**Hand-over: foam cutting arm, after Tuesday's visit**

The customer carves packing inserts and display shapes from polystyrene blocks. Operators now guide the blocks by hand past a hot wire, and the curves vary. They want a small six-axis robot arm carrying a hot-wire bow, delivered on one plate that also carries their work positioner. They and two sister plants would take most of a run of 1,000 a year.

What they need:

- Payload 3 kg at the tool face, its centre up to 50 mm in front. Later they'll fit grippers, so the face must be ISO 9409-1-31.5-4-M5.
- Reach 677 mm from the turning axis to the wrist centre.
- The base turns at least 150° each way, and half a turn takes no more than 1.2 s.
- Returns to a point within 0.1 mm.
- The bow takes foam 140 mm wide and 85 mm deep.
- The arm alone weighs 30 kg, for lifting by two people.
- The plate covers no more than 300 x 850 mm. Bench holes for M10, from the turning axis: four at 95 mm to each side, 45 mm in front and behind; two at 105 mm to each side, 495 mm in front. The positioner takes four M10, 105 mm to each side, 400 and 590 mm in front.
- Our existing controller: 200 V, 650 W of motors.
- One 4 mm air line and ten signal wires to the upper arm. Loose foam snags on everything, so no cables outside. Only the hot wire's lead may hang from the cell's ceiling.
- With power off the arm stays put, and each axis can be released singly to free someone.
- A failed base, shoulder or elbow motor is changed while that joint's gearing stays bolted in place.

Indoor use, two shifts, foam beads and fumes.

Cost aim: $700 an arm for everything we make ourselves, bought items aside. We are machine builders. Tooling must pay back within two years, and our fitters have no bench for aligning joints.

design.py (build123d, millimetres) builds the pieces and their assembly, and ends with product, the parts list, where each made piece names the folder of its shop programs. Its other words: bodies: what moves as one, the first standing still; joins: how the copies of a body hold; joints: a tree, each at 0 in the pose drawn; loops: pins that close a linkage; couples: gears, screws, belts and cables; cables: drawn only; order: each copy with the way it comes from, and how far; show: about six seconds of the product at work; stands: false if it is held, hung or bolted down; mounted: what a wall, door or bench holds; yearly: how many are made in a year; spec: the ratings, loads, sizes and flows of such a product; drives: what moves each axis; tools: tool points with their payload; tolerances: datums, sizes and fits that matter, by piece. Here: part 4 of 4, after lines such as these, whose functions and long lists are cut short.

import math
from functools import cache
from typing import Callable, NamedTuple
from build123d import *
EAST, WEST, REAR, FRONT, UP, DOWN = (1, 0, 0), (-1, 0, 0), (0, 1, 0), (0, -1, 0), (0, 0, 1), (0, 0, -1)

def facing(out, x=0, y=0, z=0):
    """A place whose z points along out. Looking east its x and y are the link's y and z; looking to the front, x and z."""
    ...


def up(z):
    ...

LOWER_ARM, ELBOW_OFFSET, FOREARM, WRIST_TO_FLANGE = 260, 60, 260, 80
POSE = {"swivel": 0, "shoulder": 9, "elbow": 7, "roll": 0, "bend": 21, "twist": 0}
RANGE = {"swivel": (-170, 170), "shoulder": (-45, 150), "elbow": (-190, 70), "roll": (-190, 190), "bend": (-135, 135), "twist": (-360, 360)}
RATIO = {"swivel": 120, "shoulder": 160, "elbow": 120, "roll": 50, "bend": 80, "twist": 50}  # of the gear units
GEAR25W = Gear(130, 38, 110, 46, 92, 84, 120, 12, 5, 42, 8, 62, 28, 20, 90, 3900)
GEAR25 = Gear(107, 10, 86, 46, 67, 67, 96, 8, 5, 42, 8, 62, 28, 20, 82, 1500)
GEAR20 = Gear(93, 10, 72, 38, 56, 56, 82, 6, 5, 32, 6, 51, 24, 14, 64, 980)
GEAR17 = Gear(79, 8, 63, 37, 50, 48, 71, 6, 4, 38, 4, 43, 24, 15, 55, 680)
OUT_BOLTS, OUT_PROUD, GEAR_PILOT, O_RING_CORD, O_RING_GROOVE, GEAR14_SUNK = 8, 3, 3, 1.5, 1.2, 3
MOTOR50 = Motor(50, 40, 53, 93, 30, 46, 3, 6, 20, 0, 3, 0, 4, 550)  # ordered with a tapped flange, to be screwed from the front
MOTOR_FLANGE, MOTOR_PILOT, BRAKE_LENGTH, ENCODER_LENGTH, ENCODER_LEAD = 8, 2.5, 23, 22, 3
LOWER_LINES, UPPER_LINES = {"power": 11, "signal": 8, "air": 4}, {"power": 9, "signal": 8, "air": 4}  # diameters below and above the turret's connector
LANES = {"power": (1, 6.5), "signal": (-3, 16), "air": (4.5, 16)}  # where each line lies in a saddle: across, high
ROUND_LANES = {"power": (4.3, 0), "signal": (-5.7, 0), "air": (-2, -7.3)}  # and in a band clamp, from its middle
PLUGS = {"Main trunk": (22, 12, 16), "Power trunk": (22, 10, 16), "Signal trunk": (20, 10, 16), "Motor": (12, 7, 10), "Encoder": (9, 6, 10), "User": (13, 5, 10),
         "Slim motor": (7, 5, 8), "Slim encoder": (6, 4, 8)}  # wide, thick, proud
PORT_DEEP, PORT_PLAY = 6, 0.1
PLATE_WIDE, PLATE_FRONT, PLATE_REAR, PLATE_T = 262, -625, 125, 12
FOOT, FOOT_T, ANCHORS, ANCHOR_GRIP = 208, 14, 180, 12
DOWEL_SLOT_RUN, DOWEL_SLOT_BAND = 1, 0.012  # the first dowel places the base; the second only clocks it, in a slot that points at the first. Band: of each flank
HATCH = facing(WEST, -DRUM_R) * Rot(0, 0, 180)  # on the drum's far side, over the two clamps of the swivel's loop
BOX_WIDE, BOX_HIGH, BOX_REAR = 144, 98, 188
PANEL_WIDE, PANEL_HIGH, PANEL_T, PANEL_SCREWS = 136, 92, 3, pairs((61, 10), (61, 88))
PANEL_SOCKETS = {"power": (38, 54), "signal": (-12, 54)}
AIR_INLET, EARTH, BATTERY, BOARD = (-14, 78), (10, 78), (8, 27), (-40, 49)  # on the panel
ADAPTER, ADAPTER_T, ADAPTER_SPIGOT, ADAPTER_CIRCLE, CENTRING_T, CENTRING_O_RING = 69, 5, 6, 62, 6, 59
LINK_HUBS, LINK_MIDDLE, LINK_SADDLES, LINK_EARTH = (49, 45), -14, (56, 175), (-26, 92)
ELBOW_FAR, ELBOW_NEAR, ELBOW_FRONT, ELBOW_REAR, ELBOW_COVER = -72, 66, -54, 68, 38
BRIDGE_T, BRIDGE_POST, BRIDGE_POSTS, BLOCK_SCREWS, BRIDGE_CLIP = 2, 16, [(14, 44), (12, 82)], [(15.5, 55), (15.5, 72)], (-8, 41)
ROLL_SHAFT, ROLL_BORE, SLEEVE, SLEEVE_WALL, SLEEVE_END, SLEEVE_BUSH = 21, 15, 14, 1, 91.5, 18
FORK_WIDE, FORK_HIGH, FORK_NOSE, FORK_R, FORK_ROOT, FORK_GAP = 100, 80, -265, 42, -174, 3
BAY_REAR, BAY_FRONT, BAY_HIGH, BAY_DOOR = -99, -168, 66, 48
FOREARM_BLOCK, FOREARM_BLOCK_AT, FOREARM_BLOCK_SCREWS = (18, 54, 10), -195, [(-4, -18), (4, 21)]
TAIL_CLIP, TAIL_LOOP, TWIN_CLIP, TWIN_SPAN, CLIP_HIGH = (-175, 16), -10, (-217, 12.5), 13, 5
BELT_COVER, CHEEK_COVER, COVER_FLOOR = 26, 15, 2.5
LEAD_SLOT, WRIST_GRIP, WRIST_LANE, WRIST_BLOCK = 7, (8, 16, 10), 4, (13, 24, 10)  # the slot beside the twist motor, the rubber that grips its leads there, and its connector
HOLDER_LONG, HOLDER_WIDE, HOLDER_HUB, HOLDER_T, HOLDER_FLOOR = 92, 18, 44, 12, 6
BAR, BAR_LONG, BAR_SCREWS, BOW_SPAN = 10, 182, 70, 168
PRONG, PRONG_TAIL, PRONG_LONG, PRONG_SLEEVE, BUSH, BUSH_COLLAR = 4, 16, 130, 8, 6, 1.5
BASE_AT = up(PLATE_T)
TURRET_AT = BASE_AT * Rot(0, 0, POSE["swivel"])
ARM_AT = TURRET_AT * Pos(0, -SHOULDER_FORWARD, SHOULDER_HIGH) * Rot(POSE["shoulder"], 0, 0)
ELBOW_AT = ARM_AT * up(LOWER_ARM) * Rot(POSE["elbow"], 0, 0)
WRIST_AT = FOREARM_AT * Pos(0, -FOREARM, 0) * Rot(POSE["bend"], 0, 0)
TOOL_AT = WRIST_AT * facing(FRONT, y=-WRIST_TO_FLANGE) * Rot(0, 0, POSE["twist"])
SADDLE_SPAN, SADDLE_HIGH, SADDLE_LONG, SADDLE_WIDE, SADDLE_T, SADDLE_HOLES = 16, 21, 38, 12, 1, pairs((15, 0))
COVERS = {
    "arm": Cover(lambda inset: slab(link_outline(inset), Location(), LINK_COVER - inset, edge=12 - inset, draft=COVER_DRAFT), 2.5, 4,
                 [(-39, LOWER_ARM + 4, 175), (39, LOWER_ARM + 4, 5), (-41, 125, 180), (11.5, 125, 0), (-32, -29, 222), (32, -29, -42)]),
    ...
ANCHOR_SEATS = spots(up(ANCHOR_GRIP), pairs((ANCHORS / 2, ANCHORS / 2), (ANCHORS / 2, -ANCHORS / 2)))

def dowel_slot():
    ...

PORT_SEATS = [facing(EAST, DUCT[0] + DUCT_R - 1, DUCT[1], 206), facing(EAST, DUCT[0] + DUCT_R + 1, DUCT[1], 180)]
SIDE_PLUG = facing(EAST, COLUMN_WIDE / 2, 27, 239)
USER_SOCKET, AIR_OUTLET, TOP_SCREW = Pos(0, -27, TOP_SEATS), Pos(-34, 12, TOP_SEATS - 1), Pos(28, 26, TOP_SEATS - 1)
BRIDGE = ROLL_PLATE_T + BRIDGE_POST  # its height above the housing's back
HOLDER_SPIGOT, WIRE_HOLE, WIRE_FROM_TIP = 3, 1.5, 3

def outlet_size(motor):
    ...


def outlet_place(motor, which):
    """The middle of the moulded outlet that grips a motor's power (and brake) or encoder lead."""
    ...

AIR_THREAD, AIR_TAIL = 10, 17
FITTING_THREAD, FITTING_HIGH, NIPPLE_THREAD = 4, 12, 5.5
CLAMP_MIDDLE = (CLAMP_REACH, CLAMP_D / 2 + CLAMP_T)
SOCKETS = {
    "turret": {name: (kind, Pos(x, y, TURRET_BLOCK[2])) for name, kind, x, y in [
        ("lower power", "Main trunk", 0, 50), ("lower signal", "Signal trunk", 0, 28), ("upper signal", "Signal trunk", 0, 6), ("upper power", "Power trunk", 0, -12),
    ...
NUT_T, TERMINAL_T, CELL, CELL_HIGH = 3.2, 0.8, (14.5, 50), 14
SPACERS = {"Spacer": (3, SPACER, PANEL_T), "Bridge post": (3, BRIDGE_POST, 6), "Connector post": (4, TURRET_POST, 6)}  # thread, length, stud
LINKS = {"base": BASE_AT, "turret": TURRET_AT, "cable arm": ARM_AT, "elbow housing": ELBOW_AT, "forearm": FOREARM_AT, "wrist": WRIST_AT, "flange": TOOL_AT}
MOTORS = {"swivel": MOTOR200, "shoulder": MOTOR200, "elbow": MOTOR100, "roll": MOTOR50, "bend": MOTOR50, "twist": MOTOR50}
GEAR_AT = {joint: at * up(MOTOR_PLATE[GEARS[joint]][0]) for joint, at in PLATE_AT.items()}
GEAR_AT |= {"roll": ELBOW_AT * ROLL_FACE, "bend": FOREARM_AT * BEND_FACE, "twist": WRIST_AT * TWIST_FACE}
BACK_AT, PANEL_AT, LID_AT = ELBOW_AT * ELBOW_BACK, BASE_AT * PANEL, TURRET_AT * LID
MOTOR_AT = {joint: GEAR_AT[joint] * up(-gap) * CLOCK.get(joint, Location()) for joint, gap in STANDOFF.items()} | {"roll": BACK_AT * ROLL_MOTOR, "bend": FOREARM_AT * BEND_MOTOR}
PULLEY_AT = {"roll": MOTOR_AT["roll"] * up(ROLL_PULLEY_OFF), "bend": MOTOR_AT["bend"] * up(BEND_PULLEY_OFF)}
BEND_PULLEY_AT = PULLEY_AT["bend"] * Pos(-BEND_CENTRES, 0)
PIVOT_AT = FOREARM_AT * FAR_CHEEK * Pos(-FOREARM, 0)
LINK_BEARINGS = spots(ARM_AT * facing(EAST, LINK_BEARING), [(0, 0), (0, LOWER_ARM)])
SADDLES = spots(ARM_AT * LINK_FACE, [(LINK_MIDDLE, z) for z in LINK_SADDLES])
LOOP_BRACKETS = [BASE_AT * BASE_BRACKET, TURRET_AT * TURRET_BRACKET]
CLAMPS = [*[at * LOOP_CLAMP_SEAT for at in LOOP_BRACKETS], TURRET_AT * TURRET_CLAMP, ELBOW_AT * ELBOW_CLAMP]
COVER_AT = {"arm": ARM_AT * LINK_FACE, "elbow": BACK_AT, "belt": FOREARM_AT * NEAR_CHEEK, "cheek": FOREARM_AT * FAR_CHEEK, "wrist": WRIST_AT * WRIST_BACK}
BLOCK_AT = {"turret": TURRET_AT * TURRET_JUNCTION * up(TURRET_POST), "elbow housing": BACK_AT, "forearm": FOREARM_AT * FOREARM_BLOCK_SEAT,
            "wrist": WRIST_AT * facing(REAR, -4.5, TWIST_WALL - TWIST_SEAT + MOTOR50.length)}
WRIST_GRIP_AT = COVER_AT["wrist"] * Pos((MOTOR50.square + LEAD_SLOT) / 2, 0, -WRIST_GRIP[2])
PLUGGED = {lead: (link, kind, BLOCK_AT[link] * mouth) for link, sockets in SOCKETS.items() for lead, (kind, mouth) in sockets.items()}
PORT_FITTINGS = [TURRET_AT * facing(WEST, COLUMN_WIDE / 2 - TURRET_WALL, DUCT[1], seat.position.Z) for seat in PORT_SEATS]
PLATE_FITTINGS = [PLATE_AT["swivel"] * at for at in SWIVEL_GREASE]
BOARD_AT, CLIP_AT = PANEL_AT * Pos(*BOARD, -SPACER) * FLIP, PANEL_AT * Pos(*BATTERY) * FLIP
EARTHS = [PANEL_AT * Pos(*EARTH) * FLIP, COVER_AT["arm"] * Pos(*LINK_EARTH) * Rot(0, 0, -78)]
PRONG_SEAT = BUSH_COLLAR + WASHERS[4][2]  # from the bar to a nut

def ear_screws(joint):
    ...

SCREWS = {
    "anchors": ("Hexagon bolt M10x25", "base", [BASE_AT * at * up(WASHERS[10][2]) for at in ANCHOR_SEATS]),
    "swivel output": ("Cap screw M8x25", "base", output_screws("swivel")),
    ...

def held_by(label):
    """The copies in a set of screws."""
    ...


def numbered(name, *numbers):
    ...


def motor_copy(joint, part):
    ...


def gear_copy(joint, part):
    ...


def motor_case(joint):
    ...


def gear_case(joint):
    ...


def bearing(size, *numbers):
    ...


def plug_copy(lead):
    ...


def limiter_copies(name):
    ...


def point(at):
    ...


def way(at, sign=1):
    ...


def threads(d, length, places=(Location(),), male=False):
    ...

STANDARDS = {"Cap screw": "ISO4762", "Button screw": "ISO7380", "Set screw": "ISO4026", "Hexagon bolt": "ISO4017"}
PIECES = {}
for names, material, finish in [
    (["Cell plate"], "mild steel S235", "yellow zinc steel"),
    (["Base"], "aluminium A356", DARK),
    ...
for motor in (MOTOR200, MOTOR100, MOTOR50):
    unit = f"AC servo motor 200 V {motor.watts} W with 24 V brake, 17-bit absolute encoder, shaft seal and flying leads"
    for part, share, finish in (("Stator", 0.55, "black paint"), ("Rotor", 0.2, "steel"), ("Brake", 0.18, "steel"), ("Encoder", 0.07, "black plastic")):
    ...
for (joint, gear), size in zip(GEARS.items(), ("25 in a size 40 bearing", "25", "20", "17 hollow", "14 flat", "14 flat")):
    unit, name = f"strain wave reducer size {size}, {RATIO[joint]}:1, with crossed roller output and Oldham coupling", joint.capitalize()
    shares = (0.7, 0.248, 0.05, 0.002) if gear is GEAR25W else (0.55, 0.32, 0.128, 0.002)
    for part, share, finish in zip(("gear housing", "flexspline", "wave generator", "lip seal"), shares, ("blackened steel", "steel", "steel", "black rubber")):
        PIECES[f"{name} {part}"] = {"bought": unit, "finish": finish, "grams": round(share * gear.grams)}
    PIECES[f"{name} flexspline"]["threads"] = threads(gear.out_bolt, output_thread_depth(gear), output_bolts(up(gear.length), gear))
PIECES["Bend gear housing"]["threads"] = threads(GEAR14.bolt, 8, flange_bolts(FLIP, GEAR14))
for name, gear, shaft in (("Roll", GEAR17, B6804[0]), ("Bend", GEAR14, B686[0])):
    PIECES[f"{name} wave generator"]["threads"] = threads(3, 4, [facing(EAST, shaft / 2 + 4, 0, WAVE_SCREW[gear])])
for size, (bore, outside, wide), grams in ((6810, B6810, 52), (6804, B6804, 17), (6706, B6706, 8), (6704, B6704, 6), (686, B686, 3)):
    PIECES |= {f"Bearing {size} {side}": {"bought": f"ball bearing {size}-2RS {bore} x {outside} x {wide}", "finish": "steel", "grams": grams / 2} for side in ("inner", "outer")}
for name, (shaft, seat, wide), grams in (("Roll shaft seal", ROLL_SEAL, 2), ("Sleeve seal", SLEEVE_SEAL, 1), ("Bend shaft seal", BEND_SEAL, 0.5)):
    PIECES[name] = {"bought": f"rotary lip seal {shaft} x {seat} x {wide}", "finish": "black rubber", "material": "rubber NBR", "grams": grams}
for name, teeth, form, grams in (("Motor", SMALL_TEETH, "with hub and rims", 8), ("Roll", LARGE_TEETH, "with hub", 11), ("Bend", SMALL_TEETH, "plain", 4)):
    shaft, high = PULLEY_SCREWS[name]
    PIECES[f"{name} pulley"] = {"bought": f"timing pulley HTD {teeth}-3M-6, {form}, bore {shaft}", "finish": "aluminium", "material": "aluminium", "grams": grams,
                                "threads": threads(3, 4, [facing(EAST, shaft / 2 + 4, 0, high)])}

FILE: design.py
for (name, (d, length, stud)), grams in zip(SPACERS.items(), (2, 3.5, 7)):
    PIECES[name] = {"bought": f"hexagon spacer M{d} x {length}, male and female", "finish": "brass", "grams": grams, "threads": threads(d, stud, male=True) + threads(d, 2 * d, [up(length)])}
for d, grams in ((8, 8), (5, 4)):
    PIECES[f"Grease fitting M{d}"] = {"bought": f"straight fitting M{d} for 4 mm grease tube", "finish": "nickel", "grams": grams, "threads": threads(d, FITTING_THREAD, male=True)}
for name, grams in (("Turret connector", 60), ("Elbow connector", 30), ("Forearm connector", 12), ("Wrist connector", 4), ("Main trunk plug", 12), ("Power trunk plug", 9), ("Signal trunk plug", 8),
                    ("Motor plug", 2), ("Encoder plug", 1.5), ("User plug", 1.5), ("Slim motor plug", 0.8), ("Slim encoder plug", 0.6)):
    PIECES[name] = {"bought": f"modular connector set with keyed, latching plugs and crimp contacts, 250 V {3 if 'Slim' in name else 7} A", "finish": "white plastic", "grams": grams}
PIECES |= {f"O-ring {bore}": {"bought": f"ORING {bore}x{O_RING_CORD}"} for bore in (GEAR25W.o_ring, GEAR25.o_ring, GEAR20.o_ring, GEAR17.o_ring, CENTRING_O_RING)}

for d, grams in ((3, 0.25), (4, 0.4)):
    PIECES[f"Limiter M{d}"] = {"bought": f"headed, knurled compression limiter for M{d}, for a wall of {COVER_FLOOR}", "finish": "nickel", "material": "brass", "grams": grams}
PIECES |= {name: {"bought": f"{STANDARDS[name.split(' M')[0]]} {name.split()[-1]}"} | ({"finish": "zinc steel"} if name.startswith("Button") else {}) for name, _, _ in SCREWS.values()}
PIECES |= {
    "Key 5x16": {"bought": "parallel key DIN 6885 A 5 x 5 x 16", "finish": "steel", "grams": 3},
    "Key 2x16": {"bought": "parallel key DIN 6885 A 2 x 2 x 16", "finish": "steel", "grams": 0.5},
    "Roll belt": {"bought": "timing belt HTD 144-3M-6", "finish": "black rubber", "material": "rubber", "grams": 3},
    "Bend belt": {"bought": "timing belt HTD 312-3M-6", "finish": "black rubber", "material": "rubber", "grams": 5},
    "Circlip": {"bought": "circlip DIN 471 50 x 2", "finish": "blackened steel", "material": "spring steel", "grams": 10, "flexible": True},
    "Power socket": {"bought": "round flange socket, shell 30, 32 poles, 250 V 7 A", "finish": "aluminium", "grams": 60},
    "Signal socket": {"bought": "round flange socket, shell 24, 37 poles, 50 V 3 A", "finish": "aluminium", "grams": 45},
    "User socket": {"bought": "round socket M20, 10 poles, 50 V 3 A, with cap", "finish": "black plastic", "grams": 20, "threads": threads(20, 14, male=True)},
    "Air fitting": {"bought": "bulkhead fitting M5 for 4 mm tube, push-in to barb", "finish": "nickel", "grams": 5, "threads": threads(5, AIR_THREAD, male=True)},
    "Battery clip": {"bought": "spring clip 14.5, without contacts", "finish": "black plastic", "material": "PA6", "grams": 6},
    "Battery": {"bought": "lithium primary battery ER14505 3.6 V 2000 mAh with lead and plug", "finish": "purple plastic", "grams": 17},
    "Ring terminal": {"bought": "ring terminal M4, 1.5 mm2", "finish": "tin", "material": "copper", "grams": 1},
    "Cable bush": {"bought": "ribbed rubber cable bush 30, bore 27", "finish": "black rubber", "material": "rubber NBR", "grams": 2},
    "Band clamp": {"bought": "band clamp DIN 3016-1, 22 x 12", "finish": "zinc steel", "material": "steel", "grams": 8},
    "Lower cable grip": {"bought": "slit round multi-hole cable grommet for 11, 8 and 4 mm", "finish": "black rubber", "material": "rubber NBR", "grams": 5},
    "Inner cable grip": {"bought": "slit round multi-hole cable grommet for 9, 8 and 4 mm", "finish": "black rubber", "material": "rubber NBR", "grams": 5.5},
    "Cable guide": {"bought": "split multi-hole cable guide for 9, 8 and 4 mm", "finish": "white plastic", "material": "PA6", "grams": 3.5},
    "Wrist cable grip": {"bought": "slit flat cable grommet for 4 and 3 mm", "finish": "black rubber", "material": "silicone", "grams": 1.3},
    "Grease nipple": {"bought": "grease nipple DIN 71412 A, M8", "finish": "zinc steel", "grams": 5, "threads": threads(8, NIPPLE_THREAD, male=True)},
    "Felt ring": {"bought": "oiled felt sealing strip 4 x 3.5, soft, cut to length", "finish": "#4a4a4a felt", "material": "felt", "grams": 4},
    "Skirt plug": {"bought": "ribbed blanking plug 20", "finish": "grey rubber", "material": "rubber NBR", "grams": 3},
    "Upper cable grip": {"bought": "slit multi-hole cable grommet for 9, 8 and 4 mm", "finish": "black rubber", "material": "rubber NBR", "grams": 4.5},
    "Tail clip": {"bought": "cable clamp 9, for one M3", "finish": "white plastic", "material": "PA6", "grams": 0.7},
    "Twin clip": {"bought": "twin cable clamp 3 and 4, for one M3", "finish": "white plastic", "material": "PA6", "grams": 0.7},
    "Stop buffer": {"bought": "polyurethane sleeve 11.5 x 16 x 9, 90 Shore A", "finish": "black rubber", "material": "polyurethane rubber", "grams": 1},
    "Side plug": {"bought": "ribbed blanking plug 10", "finish": "black rubber", "material": "rubber NBR", "grams": 1},
    "Fork plug": {"bought": "ribbed blanking plug 48", "finish": "grey rubber", "material": "rubber NBR", "grams": 10},
    "Eyebolt": {"bought": "eyebolt M6, eye 14", "finish": "yellow zinc steel", "grams": 16, "threads": threads(6, 11, male=True)},
    "Dowel": {"bought": "ISO2338 5x10"},
    "Foot dowel": {"bought": "ISO2338 6x30"},
    "Roll dowel": {"bought": "ISO2338 4x12"},
    "Prong sleeve": {"bought": "silicone sleeve 3.5 x 8 x 90", "finish": "black rubber", "material": "silicone", "grams": 4},
    "Nut M4": {"bought": "ISO4032 M4"},
    "Nut M5": {"bought": "ISO4032 M5"},
    "Washer M3": {"bought": "ISO7089 M3"},
    "Washer M4": {"bought": "ISO7089 M4"},
    "Washer M10": {"bought": "ISO7089 M10"},
}

# Each axis: the link that it stands on, the link that it moves, the link that carries motor and gear, and a place on it with z along it
AXES = {
    "swivel": ("base", "turret", "turret", BASE_AT),
    "shoulder": ("turret", "lower arm", "turret", ARM_AT * facing(EAST)),
    "elbow": ("lower arm", "elbow housing", "elbow housing", ELBOW_AT * facing(EAST)),
    "roll": ("elbow housing", "forearm", "elbow housing", GEAR_AT["roll"]),
    "bend": ("forearm", "wrist", "forearm", WRIST_AT * facing(EAST)),
    "twist": ("wrist", "flange", "wrist", TOOL_AT),
}
# The ranges are the axes' own. Keeping the arm off the bench, and the bow off the forearm, is the controller's job.
# Rated and peak N m (the lesser of motor x ratio x efficiency and the gear unit's own), degrees a second
RATINGS = {"swivel": (57, 167, 210), "shoulder": (67, 176, 180), "elbow": (28, 85, 225), "roll": (8.9, 26, 375), "bend": (7.7, 19, 375), "twist": (4.8, 12, 500)}

BODIES = {
    "base": [gear_copy("swivel", "flexspline")],
    "turret": ["Turret-1", "Turret lid-1", "Shoulder trunnion-1", "Swivel motor plate-1", "Large motor plate-1", "O-ring 90-1", "O-ring 82-1", "Loop bracket-2", "Turret connector-1",
               "Side plug-1", "Bearing 6810 inner-1", "Circlip-1", "Cable bush-1", "Lower cable grip-2", "Inner cable grip-1", "Skirt plug-1", "Grease nipple-1", "Trunnion liner-1", *numbered("Band clamp", 2, 3),
               *[copy for name in ("Centring ring", "O-ring 59", "Connector post", "Grease fitting M8", "Grease fitting M5") for copy in numbered(name, 1, 2)]],
    "lower arm": ["Drive arm-1", gear_copy("shoulder", "flexspline"), gear_copy("elbow", "flexspline"), "Large pressure ring-2", "Small pressure ring-1"],
    "cable arm": ["Cable arm-1", "Arm cover-1", "Ring terminal-4", *numbered("Bearing 6810 outer", 1, 2), *numbered("Cable saddle", 1, 2), "Upper cable grip-1", "Cable guide-1"],
    "elbow housing": ["Elbow housing-1", "Elbow trunnion-1", "Elbow cover-1", "Small motor plate-1", "Motor adapter-1", "Roll plate-1", "Roll belt-1", "O-ring 64-1", "O-ring 55-1", "Bearing 6810 inner-2",
                      "Circlip-2", "Bearing 6804 outer-1", "Bearing 6704 outer-1", "Roll shaft seal-1", "Sleeve bridge-1", "Sleeve bush-1", "Elbow connector-1", "User socket-1", "Air fitting-2",
                      "Trunnion liner-2", "Band clamp-4", "Inner cable grip-2", "Nut M5-1", "Tail clip-2",
                      *numbered("Eyebolt", 1, 2), *numbered("Roll dowel", 1, 2), *numbered("Bridge post", 1, 2), *numbered("Washer M3", 1, 2, 3, 4)],
    "forearm": ["Forearm-1", "Belt cover-1", "Cheek cover-1", "Cable sleeve-1", "Wrist pivot-1", "Coil tray-1", "Bend plate-1", "Bend bracket-1", "Bend belt-1", "Fork plug-1", "Bend shaft seal-1",
                gear_copy("roll", "flexspline"), "Roll pressure ring-1", "Bearing 686 outer-1", "Bearing 6706 inner-1", "Forearm connector-1", "Tail clip-1", "Twin clip-1"],
    "wrist": ["Wrist body-1", "Wrist cover-1", gear_copy("bend", "flexspline"), "Bearing 686 outer-2", "Bearing 6706 outer-1", "Wrist connector-1", "Wrist cable grip-1"],
    "flange": ["Tool flange-1", gear_copy("twist", "flexspline"), "Dowel-1", "Bow holder-1", "Bow bar-1", *numbered("Prong", 1, 2), *numbered("Prong sleeve", 1, 2),
               *numbered("Prong bush", 1, 2, 3, 4), *numbered("Washer M4", 1, 2, 3, 4), *numbered("Ring terminal", 1, 2), *numbered("Nut M4", *range(1, 7))],
    "swivel rotor": ["Key 5x16-1"], "shoulder rotor": ["Key 5x16-2"], "elbow rotor": ["Key 2x16-1"],
    "roll rotor": ["Motor pulley-1"], "bend rotor": ["Motor pulley-2"], "twist rotor": [],
    "roll input": ["Roll shaft-1", "Sleeve seal-1", "Roll pulley-1", "Bearing 6804 inner-1", "Bearing 6704 inner-1"],
    "bend input": ["Bend shaft-1", "Bend pulley-1", *numbered("Bearing 686 inner", 1, 2)],
}
JOINTS, SPINDLES, COUPLES, DRIVES = [], [], [], []
for joint, (on, moves, carrier, at) in AXES.items():
    fast = f"{joint} input" if joint in PULLEY_AT else f"{joint} rotor"
    BODIES[carrier] += motor_case(joint) + gear_case(joint)
    BODIES[f"{joint} rotor"].append(motor_copy(joint, "Rotor"))
    BODIES[fast].append(gear_copy(joint, "wave generator"))
    JOINTS.append({"name": joint, "type": "hinge", "on": on, "moves": moves, "at": point(at), "axis": way(at), "range": [end - POSE[joint] for end in RANGE[joint]]})
    for body, place in {fast: GEAR_AT[joint], f"{joint} rotor": MOTOR_AT[joint]}.items():
        SPINDLES.append({"name": body, "type": "hinge", "on": carrier, "moves": body, "at": point(place), "axis": way(at)})
    COUPLES.append({"follows": fast, "drive": joint, "ratio": RATIO[joint] * (1 if carrier == moves else -1),
                    "between": [gear_copy(joint, "wave generator"), gear_copy(joint, "flexspline")], "unit": True})
    DRIVES.append({"joint": joint, "by": [motor_copy(joint, "Stator"), motor_copy(joint, "Rotor")], **dict(zip(("rated", "peak", "speed"), RATINGS[joint])), "brake": True})
# The cable arm has no drive: it rides on the shoulder's and the elbow's trunnions, and so moves as one with the drive arm
SPINDLES.append({"name": "cable arm bearing", "type": "hinge", "on": "turret", "moves": "cable arm", "at": point(LINK_BEARINGS[0]), "axis": way(LINK_BEARINGS[0])})
LOOPS = [{"between": ["cable arm", "elbow housing"], "at": point(LINK_BEARINGS[1]), "axis": way(LINK_BEARINGS[1])}]
COUPLES += [{"follows": "roll rotor", "drive": "roll input", "between": ["Motor pulley-1", "Roll pulley-1"], "belt": "Roll belt-1"},
            {"follows": "bend rotor", "drive": "bend input", "between": ["Motor pulley-2", "Bend pulley-1"], "belt": "Bend belt-1"}]
for label, (_, body, _) in SCREWS.items():
    BODIES[body] += held_by(label)
for lead, (body, _, _) in PLUGGED.items():
    BODIES[body].append(plug_copy(lead))
for name in COVERS:
    BODIES[SCREWS[f"{name} cover"][1]] += limiter_copies(name)

JOINS = [[ring_copy, seat, "press"] for ring_copy, seat in [
    ("Bearing 6810 outer-1", "Cable arm-1"), ("Bearing 6810 outer-2", "Cable arm-1"), ("Bearing 6804 inner-1", "Roll shaft-1"), ("Bearing 6704 inner-1", "Roll shaft-1"),
    ("Bearing 686 inner-1", "Bend shaft-1"), ("Bearing 686 inner-2", "Bend shaft-1"), ("Bearing 6706 inner-1", "Wrist pivot-1"),
    ("Roll shaft seal-1", "Elbow housing-1"), ("Sleeve seal-1", "Roll wave generator-1"), ("Bend shaft seal-1", "Bend plate-1"),
    ("Dowel-1", "Bow holder-1"), ("Stop pin-1", "Base-1"), ("Stop buffer-1", "Stop pin-1"), ("Side plug-1", "Turret-1"), ("Fork plug-1", "Forearm-1"), ("Cable bush-1", "Turret-1"),
    ("Skirt plug-1", "Turret-1"), ("Coil tray-1", "Wrist pivot-1"),
    *[(limiter, f"{name.capitalize()} cover-1") for name in COVERS for limiter in limiter_copies(name)]]]
# Each fast shaft is located by one bearing, whose outer ring is set with retaining compound; its other bearing floats
JOINS += [["Bearing 6804 outer-1", "Elbow housing-1", "glue"], ["Bearing 686 outer-1", "Bend plate-1", "glue"], ["Cable sleeve-1", "Forearm-1", "glue"], ["Battery-1", "Battery clip-1", "clamp"]]
for n in (1, 2):
    JOINS += [[f"Foot dowel-{n}", "Cell plate-1", "press"], [f"Roll dowel-{n}", "Roll plate-1", "press"], [f"Prong sleeve-{n}", f"Prong-{n}", "press"], [f"Centring ring-{n}", f"Stator 200 W-{n}", "glue"]]
ROUND_GRIPS = numbered("Lower cable grip", 1, 2) + numbered("Inner cable grip", 1, 2)
JOINS += [[grip, f"Band clamp-{n}", "clamp"] for n, grip in enumerate(ROUND_GRIPS, 1)]
JOINS += [["Upper cable grip-1", "Cable saddle-1", "glue"], ["Cable guide-1", "Cable saddle-2", "glue"], ["Felt ring-1", "Rim ring-1", "glue"],
          ["Trunnion liner-1", "Shoulder trunnion-1", "snap"], ["Trunnion liner-2", "Elbow trunnion-1", "snap"], ["Wrist connector-1", motor_copy("twist", "Encoder"), "glue"]]


# Harness

def on(link, *points):
    return [(link, (LINKS[link] * Pos(*p)).position) for p in points]


def polar(r, bearing_angle, z):
    return r * math.cos(math.radians(bearing_angle)), r * math.sin(math.radians(bearing_angle)), z


def cable(d, finish, *stretches, coiled=range(0)):
    """A cable from corner to corner, each bent to a radius of a little over three diameters; the corners numbered in coiled are bent as widely as they can be."""
    corners = [corner for stretch in stretches for corner in stretch]
    sides = [b - a for (_, a), (_, b) in zip(corners, corners[1:])]
    ways = [side.normalized() for side in sides]
    through = [[corners[0][0], list(corners[0][1]), list(ways[0])]]
    for k, ((link, corner), before, after) in enumerate(zip(corners[1:], ways, ways[1:]), 1):
        leg = 0.49 * min(sides[k - 1].length, sides[k].length) if k in coiled else 3.1 * d * math.tan(math.radians(before.get_angle(after)) / 2)
        enters, leaves = (link, link) if isinstance(link, str) else link  # a bend that spans a joint has a link for each end
        through += [[enters, list(corner - before * leg), list(before)], [leaves, list(corner + after * leg), list(after)]]
    return {"d": d, "finish": finish, "through": through + [[corners[-1][0], list(corners[-1][1]), list(ways[-1])]]}


def outlet(joint, which, side):
    """Where a lead leaves a motor's outlet, on that side of it."""
    face = [w * size / 2 for w, size in zip(side, outlet_size(MOTORS[joint]))]
    return [(AXES[joint][2], (MOTOR_AT[joint] * outlet_place(MOTORS[joint], which) * Pos(*face)).position)]


def along(link, at, *heights):
    return [(link, (at * up(z)).position) for z in heights]


def into_plug(lead, straight):
    link, kind, at = PLUGGED[lead]
    return along(link, at, PLUGS[kind][2] + straight, PLUGS[kind][2])


def motor_lead(joint, which, side, straight, *stretches):
    d, finish = (MOTORS[joint].lead, POWER) if which == "power" else (ENCODER_LEAD, SIGNAL)
    return cable(d, finish, outlet(joint, which, side), *stretches, into_plug(f"{joint} {which}", straight))


def in_saddle(saddle, line, *reaches):
    across, high = LANES[line]
    return [("cable arm", (saddle * Pos(across, reach, high)).position) for reach in reaches]


def in_clamp(link, clamp, line, *reaches):
    x, z = (middle + off for middle, off in zip(CLAMP_MIDDLE, ROUND_LANES[line]))
    return [(link, (clamp * Pos(x, reach, z)).position) for reach in reaches]


# Each line's corners in the base's service loop, which lets the panel come out 110, and from the turret's clamp up through its floor
SERVICE_LOOP = {"power": [(-38, 142, 54), (40, 142, 32), (40, 70, 24)], "signal": [(12, 156, 54), (54, 130, 52), (54, 70, 40)], "air": [(14, 158, 78), (54, 134, 66), (54, 57, 52)]}
RISER = {"power": [(-22, 85, 92), (49.5, 64, 92)], "signal": [(-22, 85, 80), (60.5, 61, 80)], "air": [(-20, 77, 85), (53, 53.5, 85)]}
LOOP_SIDE, LOOP_END = 50, 36  # the angle of each side of the rolling loop, and how far along the last one it rises
# Its corners from the clamp in the turret, and from that in the elbow housing, into the lined trunnion
BARREL = {"power": [(12, -98, 299), (57, -120, 299), (78, -137, 299)], "signal": [(-18, -15, 270), (19, -103, 283), (56, -122, 288), (80, -143, 290)],
          "air": [(-56, -19, 278), (12, -98, 308), (56, -124, 309), (85, -142, 308)]}
ELBOW = {"power": [(40, 28, -7), (79, 12, 2)], "signal": [(-6, 44, -7), (45, 24, 12), (80, 5, 11)], "air": [(23, 23, -18), (80, 13, -5)]}
MOUTH = {"power": (107, -2, 3), "signal": (115.5, -3, -3), "air": (113.5, 5, 9)}  # where it turns, close to the axis, from a trunnion along the cable arm
AT_CLAMPS = {"power": (15, -30, 35, -12), "signal": (13, -35, 27, -13), "air": (12, -16, 38, -23)}  # how far before and behind each of the two clamps its next corners lie


def swivel_loop(line, inlet, depth, top):
    """From the panel round the swivel's gear unit and back, as a rolling loop, then up through the turret's floor."""
    # Between the clamps the three lines are bound into one self-supporting band with spiral wrap, which is left out
    (_, low), (_, high) = in_clamp("base", CLAMPS[0], line, 0) + in_clamp("turret", CLAMPS[1], line, 0)
    r, low_z, high_z = -low.X, low.Z - PLATE_T, high.Z - PLATE_T
    straight = r * math.tan(math.radians(LOOP_SIDE / 2))
    run = [tuple((Rot(0, 0, 180 + k * LOOP_SIDE) * Pos(r, end)).position)[:2] for k, end in ((1, straight), (2, LOOP_END + ROUND_LANES[line][0]))]
    return (on("base", (-inlet[0], BOX_REAR - depth, inlet[1]), *SERVICE_LOOP[line]) + in_clamp("base", CLAMPS[0], line, -SERVICE_LOOP[line][-1][1], straight)
            + on("base", *[(*corner, low_z) for corner in run]) + on("turret", *[(*corner, high_z) for corner in run[::-1]])
            + in_clamp("turret", CLAMPS[1], line, -straight, straight) + on("turret", *RISER[line], (*RISER[line][-1][:2], top)))


def up_the_arm(line):
    """From the turret's clamp through the shoulder's trunnion, along the cable arm, and through the elbow's trunnion to the clamp there.
    Only the arm's first saddle grips. Laid straight at the middle of each range, a line twists by at most 340 degrees a metre at the shoulder, and 360 at the elbow."""
    (x, y, z), lane = MOUTH[line], LINK_MIDDLE + LANES[line][0]
    (_, shoulder), (_, elbow) = on("cable arm", (x, y, z), (x, y, LOWER_ARM - z))
    return (in_clamp("turret", CLAMPS[2], line, *AT_CLAMPS[line][:2]) + on("turret", *BARREL[line]) + [(("turret", "cable arm"), shoulder)] + on("cable arm", (x, lane, 34))
            + in_saddle(SADDLES[0], line, -11) + in_saddle(SADDLES[1], line, 13) + on("cable arm", (x, lane, LOWER_ARM - 48)) + [(("cable arm", "elbow housing"), elbow)]
            + on("elbow housing", *ELBOW[line][::-1]) + in_clamp("elbow housing", CLAMPS[3], line, *AT_CLAMPS[line][2:]))


def through_the_sleeve(lead, x, z):
    """From the elbow's connector through the bridge's clip, round a loop into the sleeve, and through the tail clip to the forearm's connector. x and z: the lead's place in the bundle."""
    rear, front, cheek, high = SLEEVE_END + 7.9 - x, BAY_REAR - 10.6 - x, x - FORK_WIDE / 2 - CLIP_HIGH, z - TAIL_CLIP[1] - TAIL_LOOP
    clip_y, clip_z, loop = ELBOW_REAR + BRIDGE + BRIDGE_T + CLIP_HIGH - x, BRIDGE_CLIP[1] + TAIL_LOOP - z, 28.5 + z
    return (into_plug(lead, 2)[::-1] + on("elbow housing", (2, clip_y, clip_z), (loop, clip_y, clip_z), (loop, rear, ELBOW_OFFSET + z), (x, rear, ELBOW_OFFSET + z))
            + on("forearm", (x, front, z), (cheek, front, high), (cheek, FOREARM_BLOCK_AT + FOREARM_BLOCK[0] / 2, high)))


# Each of the twist motor's two links is heat set to a flat coil of two turns and 290 mm, like a clock spring. The bend's 135 degrees each way wind it in to a radius of 14, or out to 31.
# For each: its side in the wrist, its corners from there through the pivot (about the bend's axis), its coil's height over the cheek, and the bearing of the coil's outer end
COILS = {"power coil": (-1, 4.5, [(-39, -1.5, 8), (-52, -11, 1.5), (-58, -4, -15.5)], 9, -90),
         "encoder coil": (1, -0.5, [(-39.5, -6.5, -2.5), (-47, -9, -5), (-53, 0.5, -16)], 3.5, -67.5)}
COIL_R, COIL_PITCH, COIL_CORNERS = 32.5, 7.2, 16


def coiled_link(lead, d, finish):
    """From the wrist's connector through its grip and the pivot, round the coil, and through the twin clip to the forearm's connector."""
    side, turn_in, through_pivot, high, end = COILS[lead]
    start = (WRIST_AT.inverse() * BLOCK_AT["wrist"] * Pos(WRIST_BLOCK[0] / 2, side * WRIST_LANE, 6)).position
    slot = -(MOTOR50.square + LEAD_SLOT) / 2
    coil = [(-FORK_WIDE / 2 - high, *polar(COIL_R - COIL_PITCH * k / 8, end - 45 * k, 0)[:2]) for k in reversed(range(COIL_CORNERS))]
    corners = [(x, y - FOREARM, z) for x, y, z in through_pivot + coil]
    inner = on("wrist", start, (slot, start.Y, start.Z), (slot, turn_in, start.Z)) + [(("wrist", "forearm"), on("forearm", corners[0])[0][1])] + on("forearm", *corners[1:3])
    return cable(d, finish, inner, on("forearm", *corners[3:]), into_plug(lead, 14), coiled=range(len(inner), len(inner) + COIL_CORNERS))


POWER, SIGNAL, AIR, GREASE, EARTH_WIRE = "orange rubber", "green rubber", "blue plastic", "white plastic", "yellow rubber"
WIRE_Z = HOLDER_FLOOR - PRONG_TAIL + PRONG_LONG - WIRE_FROM_TIP
LEAD_Z = HOLDER_FLOOR - PRONG_SEAT - NUT_T - 1.9
OVERHEAD = (30, -550, 730)  # the bow's twin lead hangs from the cell's ceiling; it ends here on the base's body

# Supply rails, all from the controller's cabinet, whose two-channel stop circuit cuts the amplifiers and drops the brakes.
# Cores are thin-walled ETFE: 0.75 mm2 is 1.5 across and bears 4 A in the bundle, 0.25 mm2 is 1.0 across and bears 1.8 A.
#   200 V three-phase from six amplifiers: power socket, power trunks, connectors, then one power lead to each motor.
#     Swivel and shoulder 2.1 A rated, 6.5 A for 3 s, on 0.75 mm2; elbow 0.9 and 2.8 A, roll, bend and twist 0.6 and 2 A, on 0.25 mm2.
#   24 V from six brake outputs, 0.3 A each: every brake has its own pair of 0.25 mm2, so the cabinet's release buttons free one axis at a time.
#     Lower trunk, 11 mm: 7 x 0.75 and 24 x 0.25, laid up to 7.5. Upper trunk, 9 mm: 0.75 and 20 x 0.25, laid up to 5.6.
#     Leads of 6 mm: 4 x 0.75 and 2 x 0.25. Leads of 4 mm: 6 x 0.25.
#   5 V 0.17 A and one serial pair for each encoder: signal socket, signal trunks (8 mm: 12 x 0.25, 14 x 0.08 and 10 x 0.2), connectors, one lead (3 mm: 2 x 0.14 and 4 x 0.08).
#     Every encoder has its own supply pair of 0.25 mm2. The twist's, the farthest, loses 0.05 V in the trunks, 0.04 in its leads and 0.03 in seven plugs: 4.88 V against the 4.75 it needs.
#   3.6 V 0.2 mA from the battery, through the battery board to the signal socket's back-up cores: keeps the encoders' turn counts.
#   Ten user cores, 24 V 1 A: in the signal trunk to the user socket on the elbow housing. Air, 6 bar: a 4 mm tube beside it.
#   Earth: from the power socket to its own screw on the panel, a core in every power lead, and a tap at the first grip to the cable arm's own screw.
#   2.2 A of regulated current for the hot wire (nichrome 0.4, 1.5 ohms: 3.2 V, 7 W) from the cell's isolated supply, which the stop circuit cuts too:
#     twin lead, ring terminals, prongs, wire. The wire is wound to 20 N, which springs the prongs in by 5.3 together (640 MPa at the thread's root);
#     hot, it grows 0.85 and keeps 17 N. The prongs are drawn straight
CABLES = [
    cable(LOWER_LINES["power"], POWER, swivel_loop("power", PANEL_SOCKETS["power"], 10, 224), into_plug("lower power", 35)),
    cable(LOWER_LINES["signal"], SIGNAL, swivel_loop("signal", PANEL_SOCKETS["signal"], 10, 236), into_plug("lower signal", 47)),
    cable(UPPER_LINES["power"], POWER, into_plug("upper power", 8)[::-1], up_the_arm("power"), into_plug("arm power", 39)),
    cable(UPPER_LINES["signal"], SIGNAL, into_plug("upper signal", 6)[::-1], up_the_arm("signal"), into_plug("arm signal", 25)),
    cable(LOWER_LINES["air"], AIR, swivel_loop("air", AIR_INLET, AIR_TAIL - PANEL_T, 195), on("turret", (-36, 48, 195), (-38, 23, 195), (-64.5, 23, 195)),
          up_the_arm("air"), along("elbow housing", ELBOW_AT * AIR_OUTLET, -36, -AIR_TAIL)),
    cable(4, GREASE, along("turret", PLATE_FITTINGS[0], FITTING_HIGH, 40), on("turret", (42, -36, 175)), along("turret", PORT_FITTINGS[0], 27, FITTING_HIGH)),
    cable(4, GREASE, along("turret", PLATE_FITTINGS[1], FITTING_HIGH, 54), along("turret", PORT_FITTINGS[1], FITTING_HIGH)),
    motor_lead("swivel", "power", WEST, 27),
    motor_lead("swivel", "encoder", WEST, 30, on("turret", (-22, -33.5, 230))),
    motor_lead("shoulder", "power", EAST, 26, on("turret", (26, -122, 266.5), (-5, -85, 225))),
    motor_lead("shoulder", "encoder", UP, 36, on("turret", (8, -157, 266.5), (-15, -80, 238))),
    motor_lead("elbow", "power", EAST, 4, on("elbow housing", (26, 26, -22.5), (-20, 26, -22.5), (-20, 24, 43.5))),
    motor_lead("elbow", "encoder", UP, 4, on("elbow housing", (-26, -7, -22.5), (-26, 24, -22.5), (-26, 24, 43.5), (-30, 56, 43.5))),
    motor_lead("roll", "power", EAST, 4, on("elbow housing", (-19, 6, 82.5), (-19, 45, 52))),
    motor_lead("roll", "encoder", EAST, 4, on("elbow housing", (-24, -14, 82.5), (-24, 20, 52), (-29, 56, 52))),
    cable(4, SIGNAL, along("elbow housing", ELBOW_AT * USER_SOCKET, -14, -28), on("elbow housing", (-32, -24, 76), (-30, 10, 72), (-24, 56, 59.5)), into_plug("user", 4)),
    *[cable(MOTOR50.lead, POWER, through_the_sleeve(f"{joint}'s power link", 1.3, z)) for joint, z in (("bend", 2.05), ("twist", -2.05))],
    *[cable(ENCODER_LEAD, SIGNAL, through_the_sleeve(f"{joint}'s encoder link", -2.3, z)) for joint, z in (("bend", 1.55), ("twist", -1.55))],
    motor_lead("bend", "power", DOWN, 14, on("forearm", (-54.5, -127, 22.5))),
    motor_lead("bend", "encoder", DOWN, 12, on("forearm", (-54.5, -141, 22.5))),
    motor_lead("twist", "power", DOWN, 12.5),
    motor_lead("twist", "encoder", DOWN, 12.5),
    coiled_link("power coil", MOTOR50.lead, POWER),
    coiled_link("encoder coil", ENCODER_LEAD, SIGNAL),
    cable(2, EARTH_WIRE, on("base", (-44, 178, 63), (-44, 168, 63), (-52, 170, EARTH[1]), (-48, 186.1, EARTH[1]), (-24, 186.1, EARTH[1]))),
    cable(2, EARTH_WIRE, along("cable arm", EARTHS[1] * facing(EAST, z=1.9), 14, 19), along("cable arm", SADDLES[0] * facing(REAR, -6, 0, 2), SADDLE_WIDE / 2 + 2)),
    cable(1.5, "red rubber", on("base", (17, 174, 28), (23, 174, 28), (25, 162, 34), (41, 162, 36), (41, 178.4, 36))),
    cable(1.5, "black rubber", on("base", (-33, 174, 27), (-39, 174, 27), (-39, 158, 30), (39, 158, 33), (39, 178.4, 36))),
    cable(2.5, SIGNAL, on("base", (40, 178.4, 62), (40, 162, 62), (18, 162, 61), (18, 178, 61))),
    cable(0.4, "steel", on("flange", (0, BOW_SPAN / 2, WIRE_Z), (0, -BOW_SPAN / 2, WIRE_Z))),
    cable(1.5, "black rubber", on("flange", (0, BOW_SPAN / 2 + 14, LEAD_Z), (0, BOW_SPAN / 2 + 18, LEAD_Z)), on("base", OVERHEAD)),
    cable(1.5, "black rubber", on("flange", (0, 14 - BOW_SPAN / 2, LEAD_Z), (0, -65, LEAD_Z), (-7, -58, 4), (-6, -50, 14), (-6, 60, 14), (-8, BOW_SPAN / 2, 4), (-1.5, BOW_SPAN / 2 + 18, LEAD_Z)),
          on("base", (OVERHEAD[0] - 1.5, *OVERHEAD[1:]))),
]


# Order of assembly

def put(names, at=None, travel=0, sign=1):
    step = {"put": [names] if isinstance(names, str) else names}
    return step | {"from": way(at, sign), "travel": travel} if travel else step


def fasten(label, travel=50):
    return put(held_by(label), SCREWS[label][2][0], travel)


def group(name, *steps):
    return {"group": name, "steps": list(steps)}


def whole_motor(joint):
    return motor_case(joint) + [motor_copy(joint, "Rotor")]


def whole_gear(joint):
    return gear_case(joint) + [gear_copy(joint, "flexspline")]


def gear_unit(joint):
    return [put(whole_gear(joint), GEAR_AT[joint], 60), fasten(f"{joint} unit")]


def wave_generator(joint):
    return [put(gear_copy(joint, "wave generator"), GEAR_AT[joint], 40), fasten(f"{joint} wave")]


def cartridge(joint, seats, key):
    at = MOTOR_AT[joint]
    sideways = [{"put": [name], "path": [way(place, 14), way(place * facing(EAST), 30)]} for name, place in zip(held_by(f"{joint} motor"), ear_screws(joint))]
    screwed = sideways if joint == "elbow" else []
    return group(f"{joint} drive", put(whole_motor(joint)), put(key, at * facing(EAST), 50), *[put(seat, at, 50) for seat in seats], *screwed, *wave_generator(joint))


def fit_drive(joint, plate, o_ring, screws, grease):
    at = GEAR_AT[joint]
    return [put(plate, at, 40), grease, put(o_ring, at, 40), *gear_unit(joint), put(f"@{joint} drive", at, 240, -1), fasten(screws, 200)]


def plug_in(leads, path):
    """path(place) is the way out from a socket."""
    return [{"put": [plug_copy(lead)], "path": path(PLUGGED[lead][2])} for lead in leads]


def band_clamp(n, *path):
    """It is closed round the lines in the open, and brought to its seat."""
    return {"put": [f"@clamp {n}"], "path": [way(CLAMPS[n - 1], 3), *path]}


def close(name):
    return [put(f"@{name} cover", COVER_AT[name], 50), fasten(f"{name} cover")]


ELBOW_LINKS = [lead for lead in SOCKETS["elbow housing"] if lead.endswith("link")]
# The coiled links are stretched and fed from the wrist's back, past the motor and out through the bearing's seat; their slim plugs then pass the pivot's bore.
# The lower trunks come with the panel. A hand in the hatch lays their loop and feeds their plugs up through the bush, the signal's first; only then are the loop's two clamps closed.
# The roll shaft's front end stands on an anvil, which enters the wave generator's open nose, while its rear bearing is pressed on; the sleeve's seal and the gear unit follow.
# A prong is threaded at its tail only, so its front nut is run on from there before it goes into the bar.
ORDER = [
    cartridge("swivel", ["Centring ring-1", "O-ring 59-1"], "Key 5x16-1"),
    cartridge("shoulder", ["Centring ring-2", "O-ring 59-2"], "Key 5x16-2"),
    cartridge("elbow", ["Motor adapter-1"], "Key 2x16-1"),
    *[group(f"saddle {n}", put(f"Cable saddle-{n}"), put(insert, at, 30, -1)) for n, (insert, at) in enumerate(zip(("Upper cable grip-1", "Cable guide-1"), SADDLES), 1)],

    *[group(f"clamp {n}", put(f"Band clamp-{n}"), put(grip, at * facing(REAR), 20)) for n, (grip, at) in enumerate(zip(ROUND_GRIPS, CLAMPS), 1)],
    *[group(f"{name} cover", put(f"{name.capitalize()} cover-1"), put(limiter_copies(name), at, 50)) for name, at in COVER_AT.items()],
    *[group(f"{joint} trunnion", put(f"{joint.capitalize()} trunnion-1"), put(f"Trunnion liner-{n}", LINK_BEARINGS[0], 50, -1)) for n, joint in enumerate(("shoulder", "elbow"), 1)],
    group("elbow connector", put("Elbow connector-1"), *plug_in([lead for lead in SOCKETS["elbow housing"] if lead not in ELBOW_LINKS], lambda at: [way(at, 30)])),
    group("roll shaft", put("Roll shaft-1"), put(bearing(6804, 1), GEAR_AT["roll"], 40), *wave_generator("roll")),
    group("turret", put("Turret-1"), put(numbered("Connector post", 1, 2), BASE_AT, 200), {"put": ["Turret connector-1"], "path": [[0, 0, 10], [51, -1.5, 0], [0, 0, 200]]},
          fasten("turret connector", 200), *[{"put": [name], "path": [[-25, 0, 0], [0, 0, 200]]} for name in numbered("Grease fitting M8", 1, 2)],
          put("Loop bracket-2", LOOP_BRACKETS[1], 30), fasten("turret bracket"), put("Cable bush-1", BASE_AT, 30, -1),
          *fit_drive("swivel", "Swivel motor plate-1", "O-ring 90-1", "swivel motor", put(numbered("Grease fitting M5", 1, 2), BASE_AT, 240)),
          *fit_drive("shoulder", "Large motor plate-1", "O-ring 82-1", "shoulder motor", fasten("shoulder outlet", 20)),
          put("@shoulder trunnion", LINK_BEARINGS[0], 40), fasten("shoulder trunnion"),
          put("Grease nipple-1", PORT_SEATS[0], 20), fasten("swivel outlet"), fasten("turret side"), fasten("skirt")),
    group("panel", put("Connector panel-1"), put(["Power socket-1", "Signal socket-1", "Air fitting-1"], PANEL_AT, 30), fasten("sockets"),
          put([*numbered("Spacer", 1, 2, 3, 4), "Battery clip-1", "Ring terminal-3"], BOARD_AT, 30), fasten("battery clip"), fasten("earth"), put("Nut M4-7", PANEL_AT, 30),
          put("Battery-1", CLIP_AT * facing(EAST), 70), put("Battery board-1", BOARD_AT, 30), fasten("board")),
    group("stand", put("Base-1"), put("Loop bracket-1", BASE_AT, 130), fasten("base bracket"), put("Rim ring-1", BASE_AT, 20), fasten("rim ring"), put("Felt ring-1", BASE_AT, 20),
          put("@turret", BASE_AT, 100), put("Large pressure ring-1", GEAR_AT["swivel"], 60), fasten("swivel output", 70),
          put("Stop pin-1", BASE_AT, 80), put("Stop buffer-1", BASE_AT, 30), put("Skirt plug-1", BASE_AT, 20)),
    group("roll motor", put("Roll plate-1"), put(numbered("Roll dowel", 1, 2), BACK_AT, 20, -1), put(numbered("Bridge post", 1, 2), BACK_AT, 20),
          put(whole_motor("roll"), BACK_AT, 40, -1), put(numbered("Washer M3", 1, 2, 3, 4), BACK_AT, 30), fasten("roll motor"), put("Motor pulley-1", BACK_AT, 30), fasten("roll motor pulley")),
    group("bend shaft", put("Bend shaft-1"), put(bearing(686, 1), GEAR_AT["bend"], 40), *wave_generator("bend"), put(bearing(686, 2), GEAR_AT["bend"], 20)),
    group("bend drive", put("Bend plate-1"), put("Bend shaft seal-1", GEAR_AT["bend"], 20, -1), fasten("bend ports"), put("@bend shaft", GEAR_AT["bend"], 40),
          put("Bend pulley-1", BEND_PULLEY_AT, 20), fasten("bend pulley")),
    group("wrist pivot", put("Wrist pivot-1"), put(bearing(6706, 1), PIVOT_AT, 20, -1)),
    group("twist gear", put(whole_gear("twist")), put("Tool flange-1", TOOL_AT, 20), fasten("twist output"),
          fasten("twist outlet")),
    group("wrist", put("Wrist body-1"), put(whole_motor("twist"), TOOL_AT, 110, -1), fasten("twist motor"), *wave_generator("twist"),
          put("@twist gear", TOOL_AT, 60), fasten("twist unit"), fasten("twist inlet"), put("Wrist cable grip-1", WRIST_GRIP_AT, 40), put("Wrist connector-1", WRIST_GRIP_AT, 20),
          *plug_in(SOCKETS["wrist"], lambda at: [way(at, 30)]), *close("wrist")),
    group("bend motor", put(whole_motor("bend")), put("Bend bracket-1", MOTOR_AT["bend"], 30), fasten("belt jack", 25), fasten("bend motor"),
          put("Motor pulley-2", MOTOR_AT["bend"], 30), fasten("bend motor pulley")),
    group("upper arm", put("Elbow housing-1"), put("Roll shaft seal-1", GEAR_AT["roll"], 30), put("@roll shaft", GEAR_AT["roll"], 160),
          put(["User socket-1", "Air fitting-2", *numbered("Eyebolt", 1, 2)], ELBOW_AT, 30), fasten("elbow top"), fasten("elbow flank"), fasten("elbow plug"),
          put("@roll motor", BACK_AT, 130), fasten("roll plate"), put(bearing(6704, 1), BACK_AT, 30),
          put("Sleeve seal-1", GEAR_AT["roll"], 20), put("O-ring 55-1", GEAR_AT["roll"], 30), *gear_unit("roll"), fasten("roll inlet"), fasten("roll outlet"),
          put("Roll pulley-1", BACK_AT, 30), fasten("roll pulley"), {"put": ["Roll belt-1"], "in_place": "wound"},
          *fit_drive("elbow", "Small motor plate-1", "O-ring 64-1", "elbow adapter", fasten("elbow outlet", 20)), put("@elbow trunnion", LINK_BEARINGS[1], 40), fasten("elbow trunnion"),
          put("Forearm-1", GEAR_AT["roll"], 60), {"put": ["Roll pressure ring-1"], "path": [way(GEAR_AT["roll"], 20), [90, 0, 0]]}, fasten("roll output"),
          put("Cable sleeve-1", BACK_AT, 200), put("Fork plug-1", GEAR_AT["roll"], 150), fasten("lower nose plug"), fasten("upper nose plug"),
          put("Sleeve bush-1", BACK_AT, 20), put("Sleeve bridge-1", BACK_AT, 20), fasten("bridge"),
          put("@wrist", GEAR_AT["roll"], 140), put("@wrist pivot", PIVOT_AT, 40), fasten("wrist pivot"), put("Coil tray-1", PIVOT_AT, 30), put(whole_gear("bend"), GEAR_AT["bend"], 50, -1), fasten("bend output"),
          put("@bend drive", GEAR_AT["bend"], 50, -1), fasten("bend unit"), fasten("bend plate"),
          put("@bend motor", MOTOR_AT["bend"], 120), fasten("bend bracket"), {"put": ["Bend belt-1"], "in_place": "wound"},
          put("Forearm connector-1", PIVOT_AT, 20), fasten("forearm connector"), *plug_in(SOCKETS["forearm"], lambda at: [way(at, PORT_DEEP + 1), [-30, 0, 0]]),
          put(["Tail clip-1", "Twin clip-1"], PIVOT_AT, 20), fasten("lead clips")),
    group("cable arm", put("Cable arm-1"), put(bearing(6810, 1), LINK_BEARINGS[0], 20), put(bearing(6810, 2), LINK_BEARINGS[0], 20)),
    *[group(f"prong {n}", put(f"Prong-{n}"), put(f"Nut M4-{n}", TOOL_AT, 40, -1), put(f"Washer M4-{n}", TOOL_AT, 40, -1)) for n in (1, 2)],
    group("bow holder", put("Bow holder-1"), put("Dowel-1", TOOL_AT, 20, -1)),
    group("bow", put("Bow bar-1"), put(numbered("Prong bush", 1, 2), TOOL_AT, 20), put(numbered("Prong bush", 3, 4), TOOL_AT, 20, -1),
          put("@prong 1", TOOL_AT, 40), put("@prong 2", TOOL_AT, 40), put(numbered("Washer M4", 3, 4), TOOL_AT, 20, -1),
          put(numbered("Nut M4", 3, 4), TOOL_AT, 20, -1), put(numbered("Ring terminal", 1, 2), TOOL_AT, 20, -1),
          put(numbered("Nut M4", 5, 6), TOOL_AT, 20, -1), put(numbered("Prong sleeve", 1, 2), TOOL_AT, 110)),
    put("Cell plate-1"), put(numbered("Foot dowel", 1, 2), BASE_AT, 20), put("@stand", BASE_AT, 30),
    *[{"put": [name], "path": [[0, 0, 40], [at.position.X, 0, 0]]} for names in (numbered("Washer M10", 1, 2, 3, 4), held_by("anchors")) for name, at in zip(names, ANCHOR_SEATS)],
    put("Drive arm-1", GEAR_AT["shoulder"], 80), put("Large pressure ring-2", GEAR_AT["shoulder"], 30), fasten("shoulder output"),
    put("@upper arm", GEAR_AT["elbow"], 80, -1), put("Small pressure ring-1", GEAR_AT["elbow"], 30), fasten("elbow output"), fasten("grease ports"),
    put("@cable arm", LINK_BEARINGS[0], 40), put(numbered("Circlip", 1, 2), LINK_BEARINGS[0], 20),
    put("@saddle 1", LINK_BEARINGS[0], 20), put("@saddle 2", LINK_BEARINGS[0], 20), fasten("arm saddles"), put("Ring terminal-4", LINK_BEARINGS[0], 30), fasten("arm earth"),
    *plug_in(SOCKETS["turret"], lambda at: [[0, 0, 30], [8, -at.position.Y / 2, 0], [0, 0, 160]]),
    band_clamp(3, [12, 0, 12], [25, 0, 0], [0, 0, 100]), {"put": held_by("clamp 3"), "path": [[30, 0, 0], [0, 0, 100]]}, put("Side plug-1", TURRET_AT * SIDE_PLUG, 20),
    band_clamp(4, way(BACK_AT, 90)), fasten("clamp 4", 14), {"put": ["Nut M5-1"], "path": [way(CLAMPS[3], 8), way(BACK_AT, 60)]},
    put("@elbow connector", BACK_AT, 40), fasten("elbow connector"), *plug_in(ELBOW_LINKS, lambda at: [way(at, PORT_DEEP + 1), way(BACK_AT, 30)]),
    put("Tail clip-2", BACK_AT, 20), fasten("bridge clip"),
    put("@panel", PANEL_AT, 50), fasten("panel"), band_clamp(1, [0, 0, 25], [-60, 0, 0]), fasten("clamp 1"), band_clamp(2, [0, 0, -30], [-60, 0, 0]), fasten("clamp 2"),
    put("Hatch cover-1", HATCH, 20), fasten("hatch"), put("Turret lid-1", LID_AT, 30), fasten("lid"), *close("arm"), *close("elbow"), *close("belt"), *close("cheek"),
    put("@bow holder", TOOL_AT, 20), fasten("bow holder"), put("@bow", TOOL_AT, 30), fasten("bow bar"),
]

product = {
    "name": "Six-axis robot arm with hot-wire bow",
    "yearly": 1000,
    "pieces": PIECES,
    "bodies": BODIES,
    "joins": JOINS,
    "joints": JOINTS + SPINDLES,
    "loops": LOOPS,
    "couples": COUPLES,
    "drives": DRIVES,
    "tools": [{"on": "Tool flange-1", "at": point(TOOL_AT), "payload_kg": 3}],
    "cables": CABLES,
    "order": ORDER,
    "show": [{"move": {"swivel": -40, "shoulder": -18, "elbow": 14, "bend": -33, "twist": 90}, "seconds": 1.2},
             {"move": {"swivel": -28, "shoulder": 22, "elbow": 2, "roll": -35, "bend": 25, "twist": 185}, "seconds": 1.2},
             {"move": {"swivel": 28, "shoulder": 42, "elbow": -36, "roll": 35, "bend": 45, "twist": -185}, "seconds": 2.6, "steady": True},
             {"move": {joint: 0 for joint in AXES}, "seconds": 1.4}],
    "tolerances": {"Base": {"features": [{"at": list(flank.center() + Vector(UP) * FOOT_T / 2), "place": DOWEL_SLOT_BAND} for flank in dowel_slot().edges().filter_by(GeomType.LINE)]}},
    "stands": False,
    "mounted": ["Cell plate-1"],
    "spec": {"grams": 30000 + 18400 + 150, "volts": 200, "watts": 650},  # arm, cell plate and bow
}
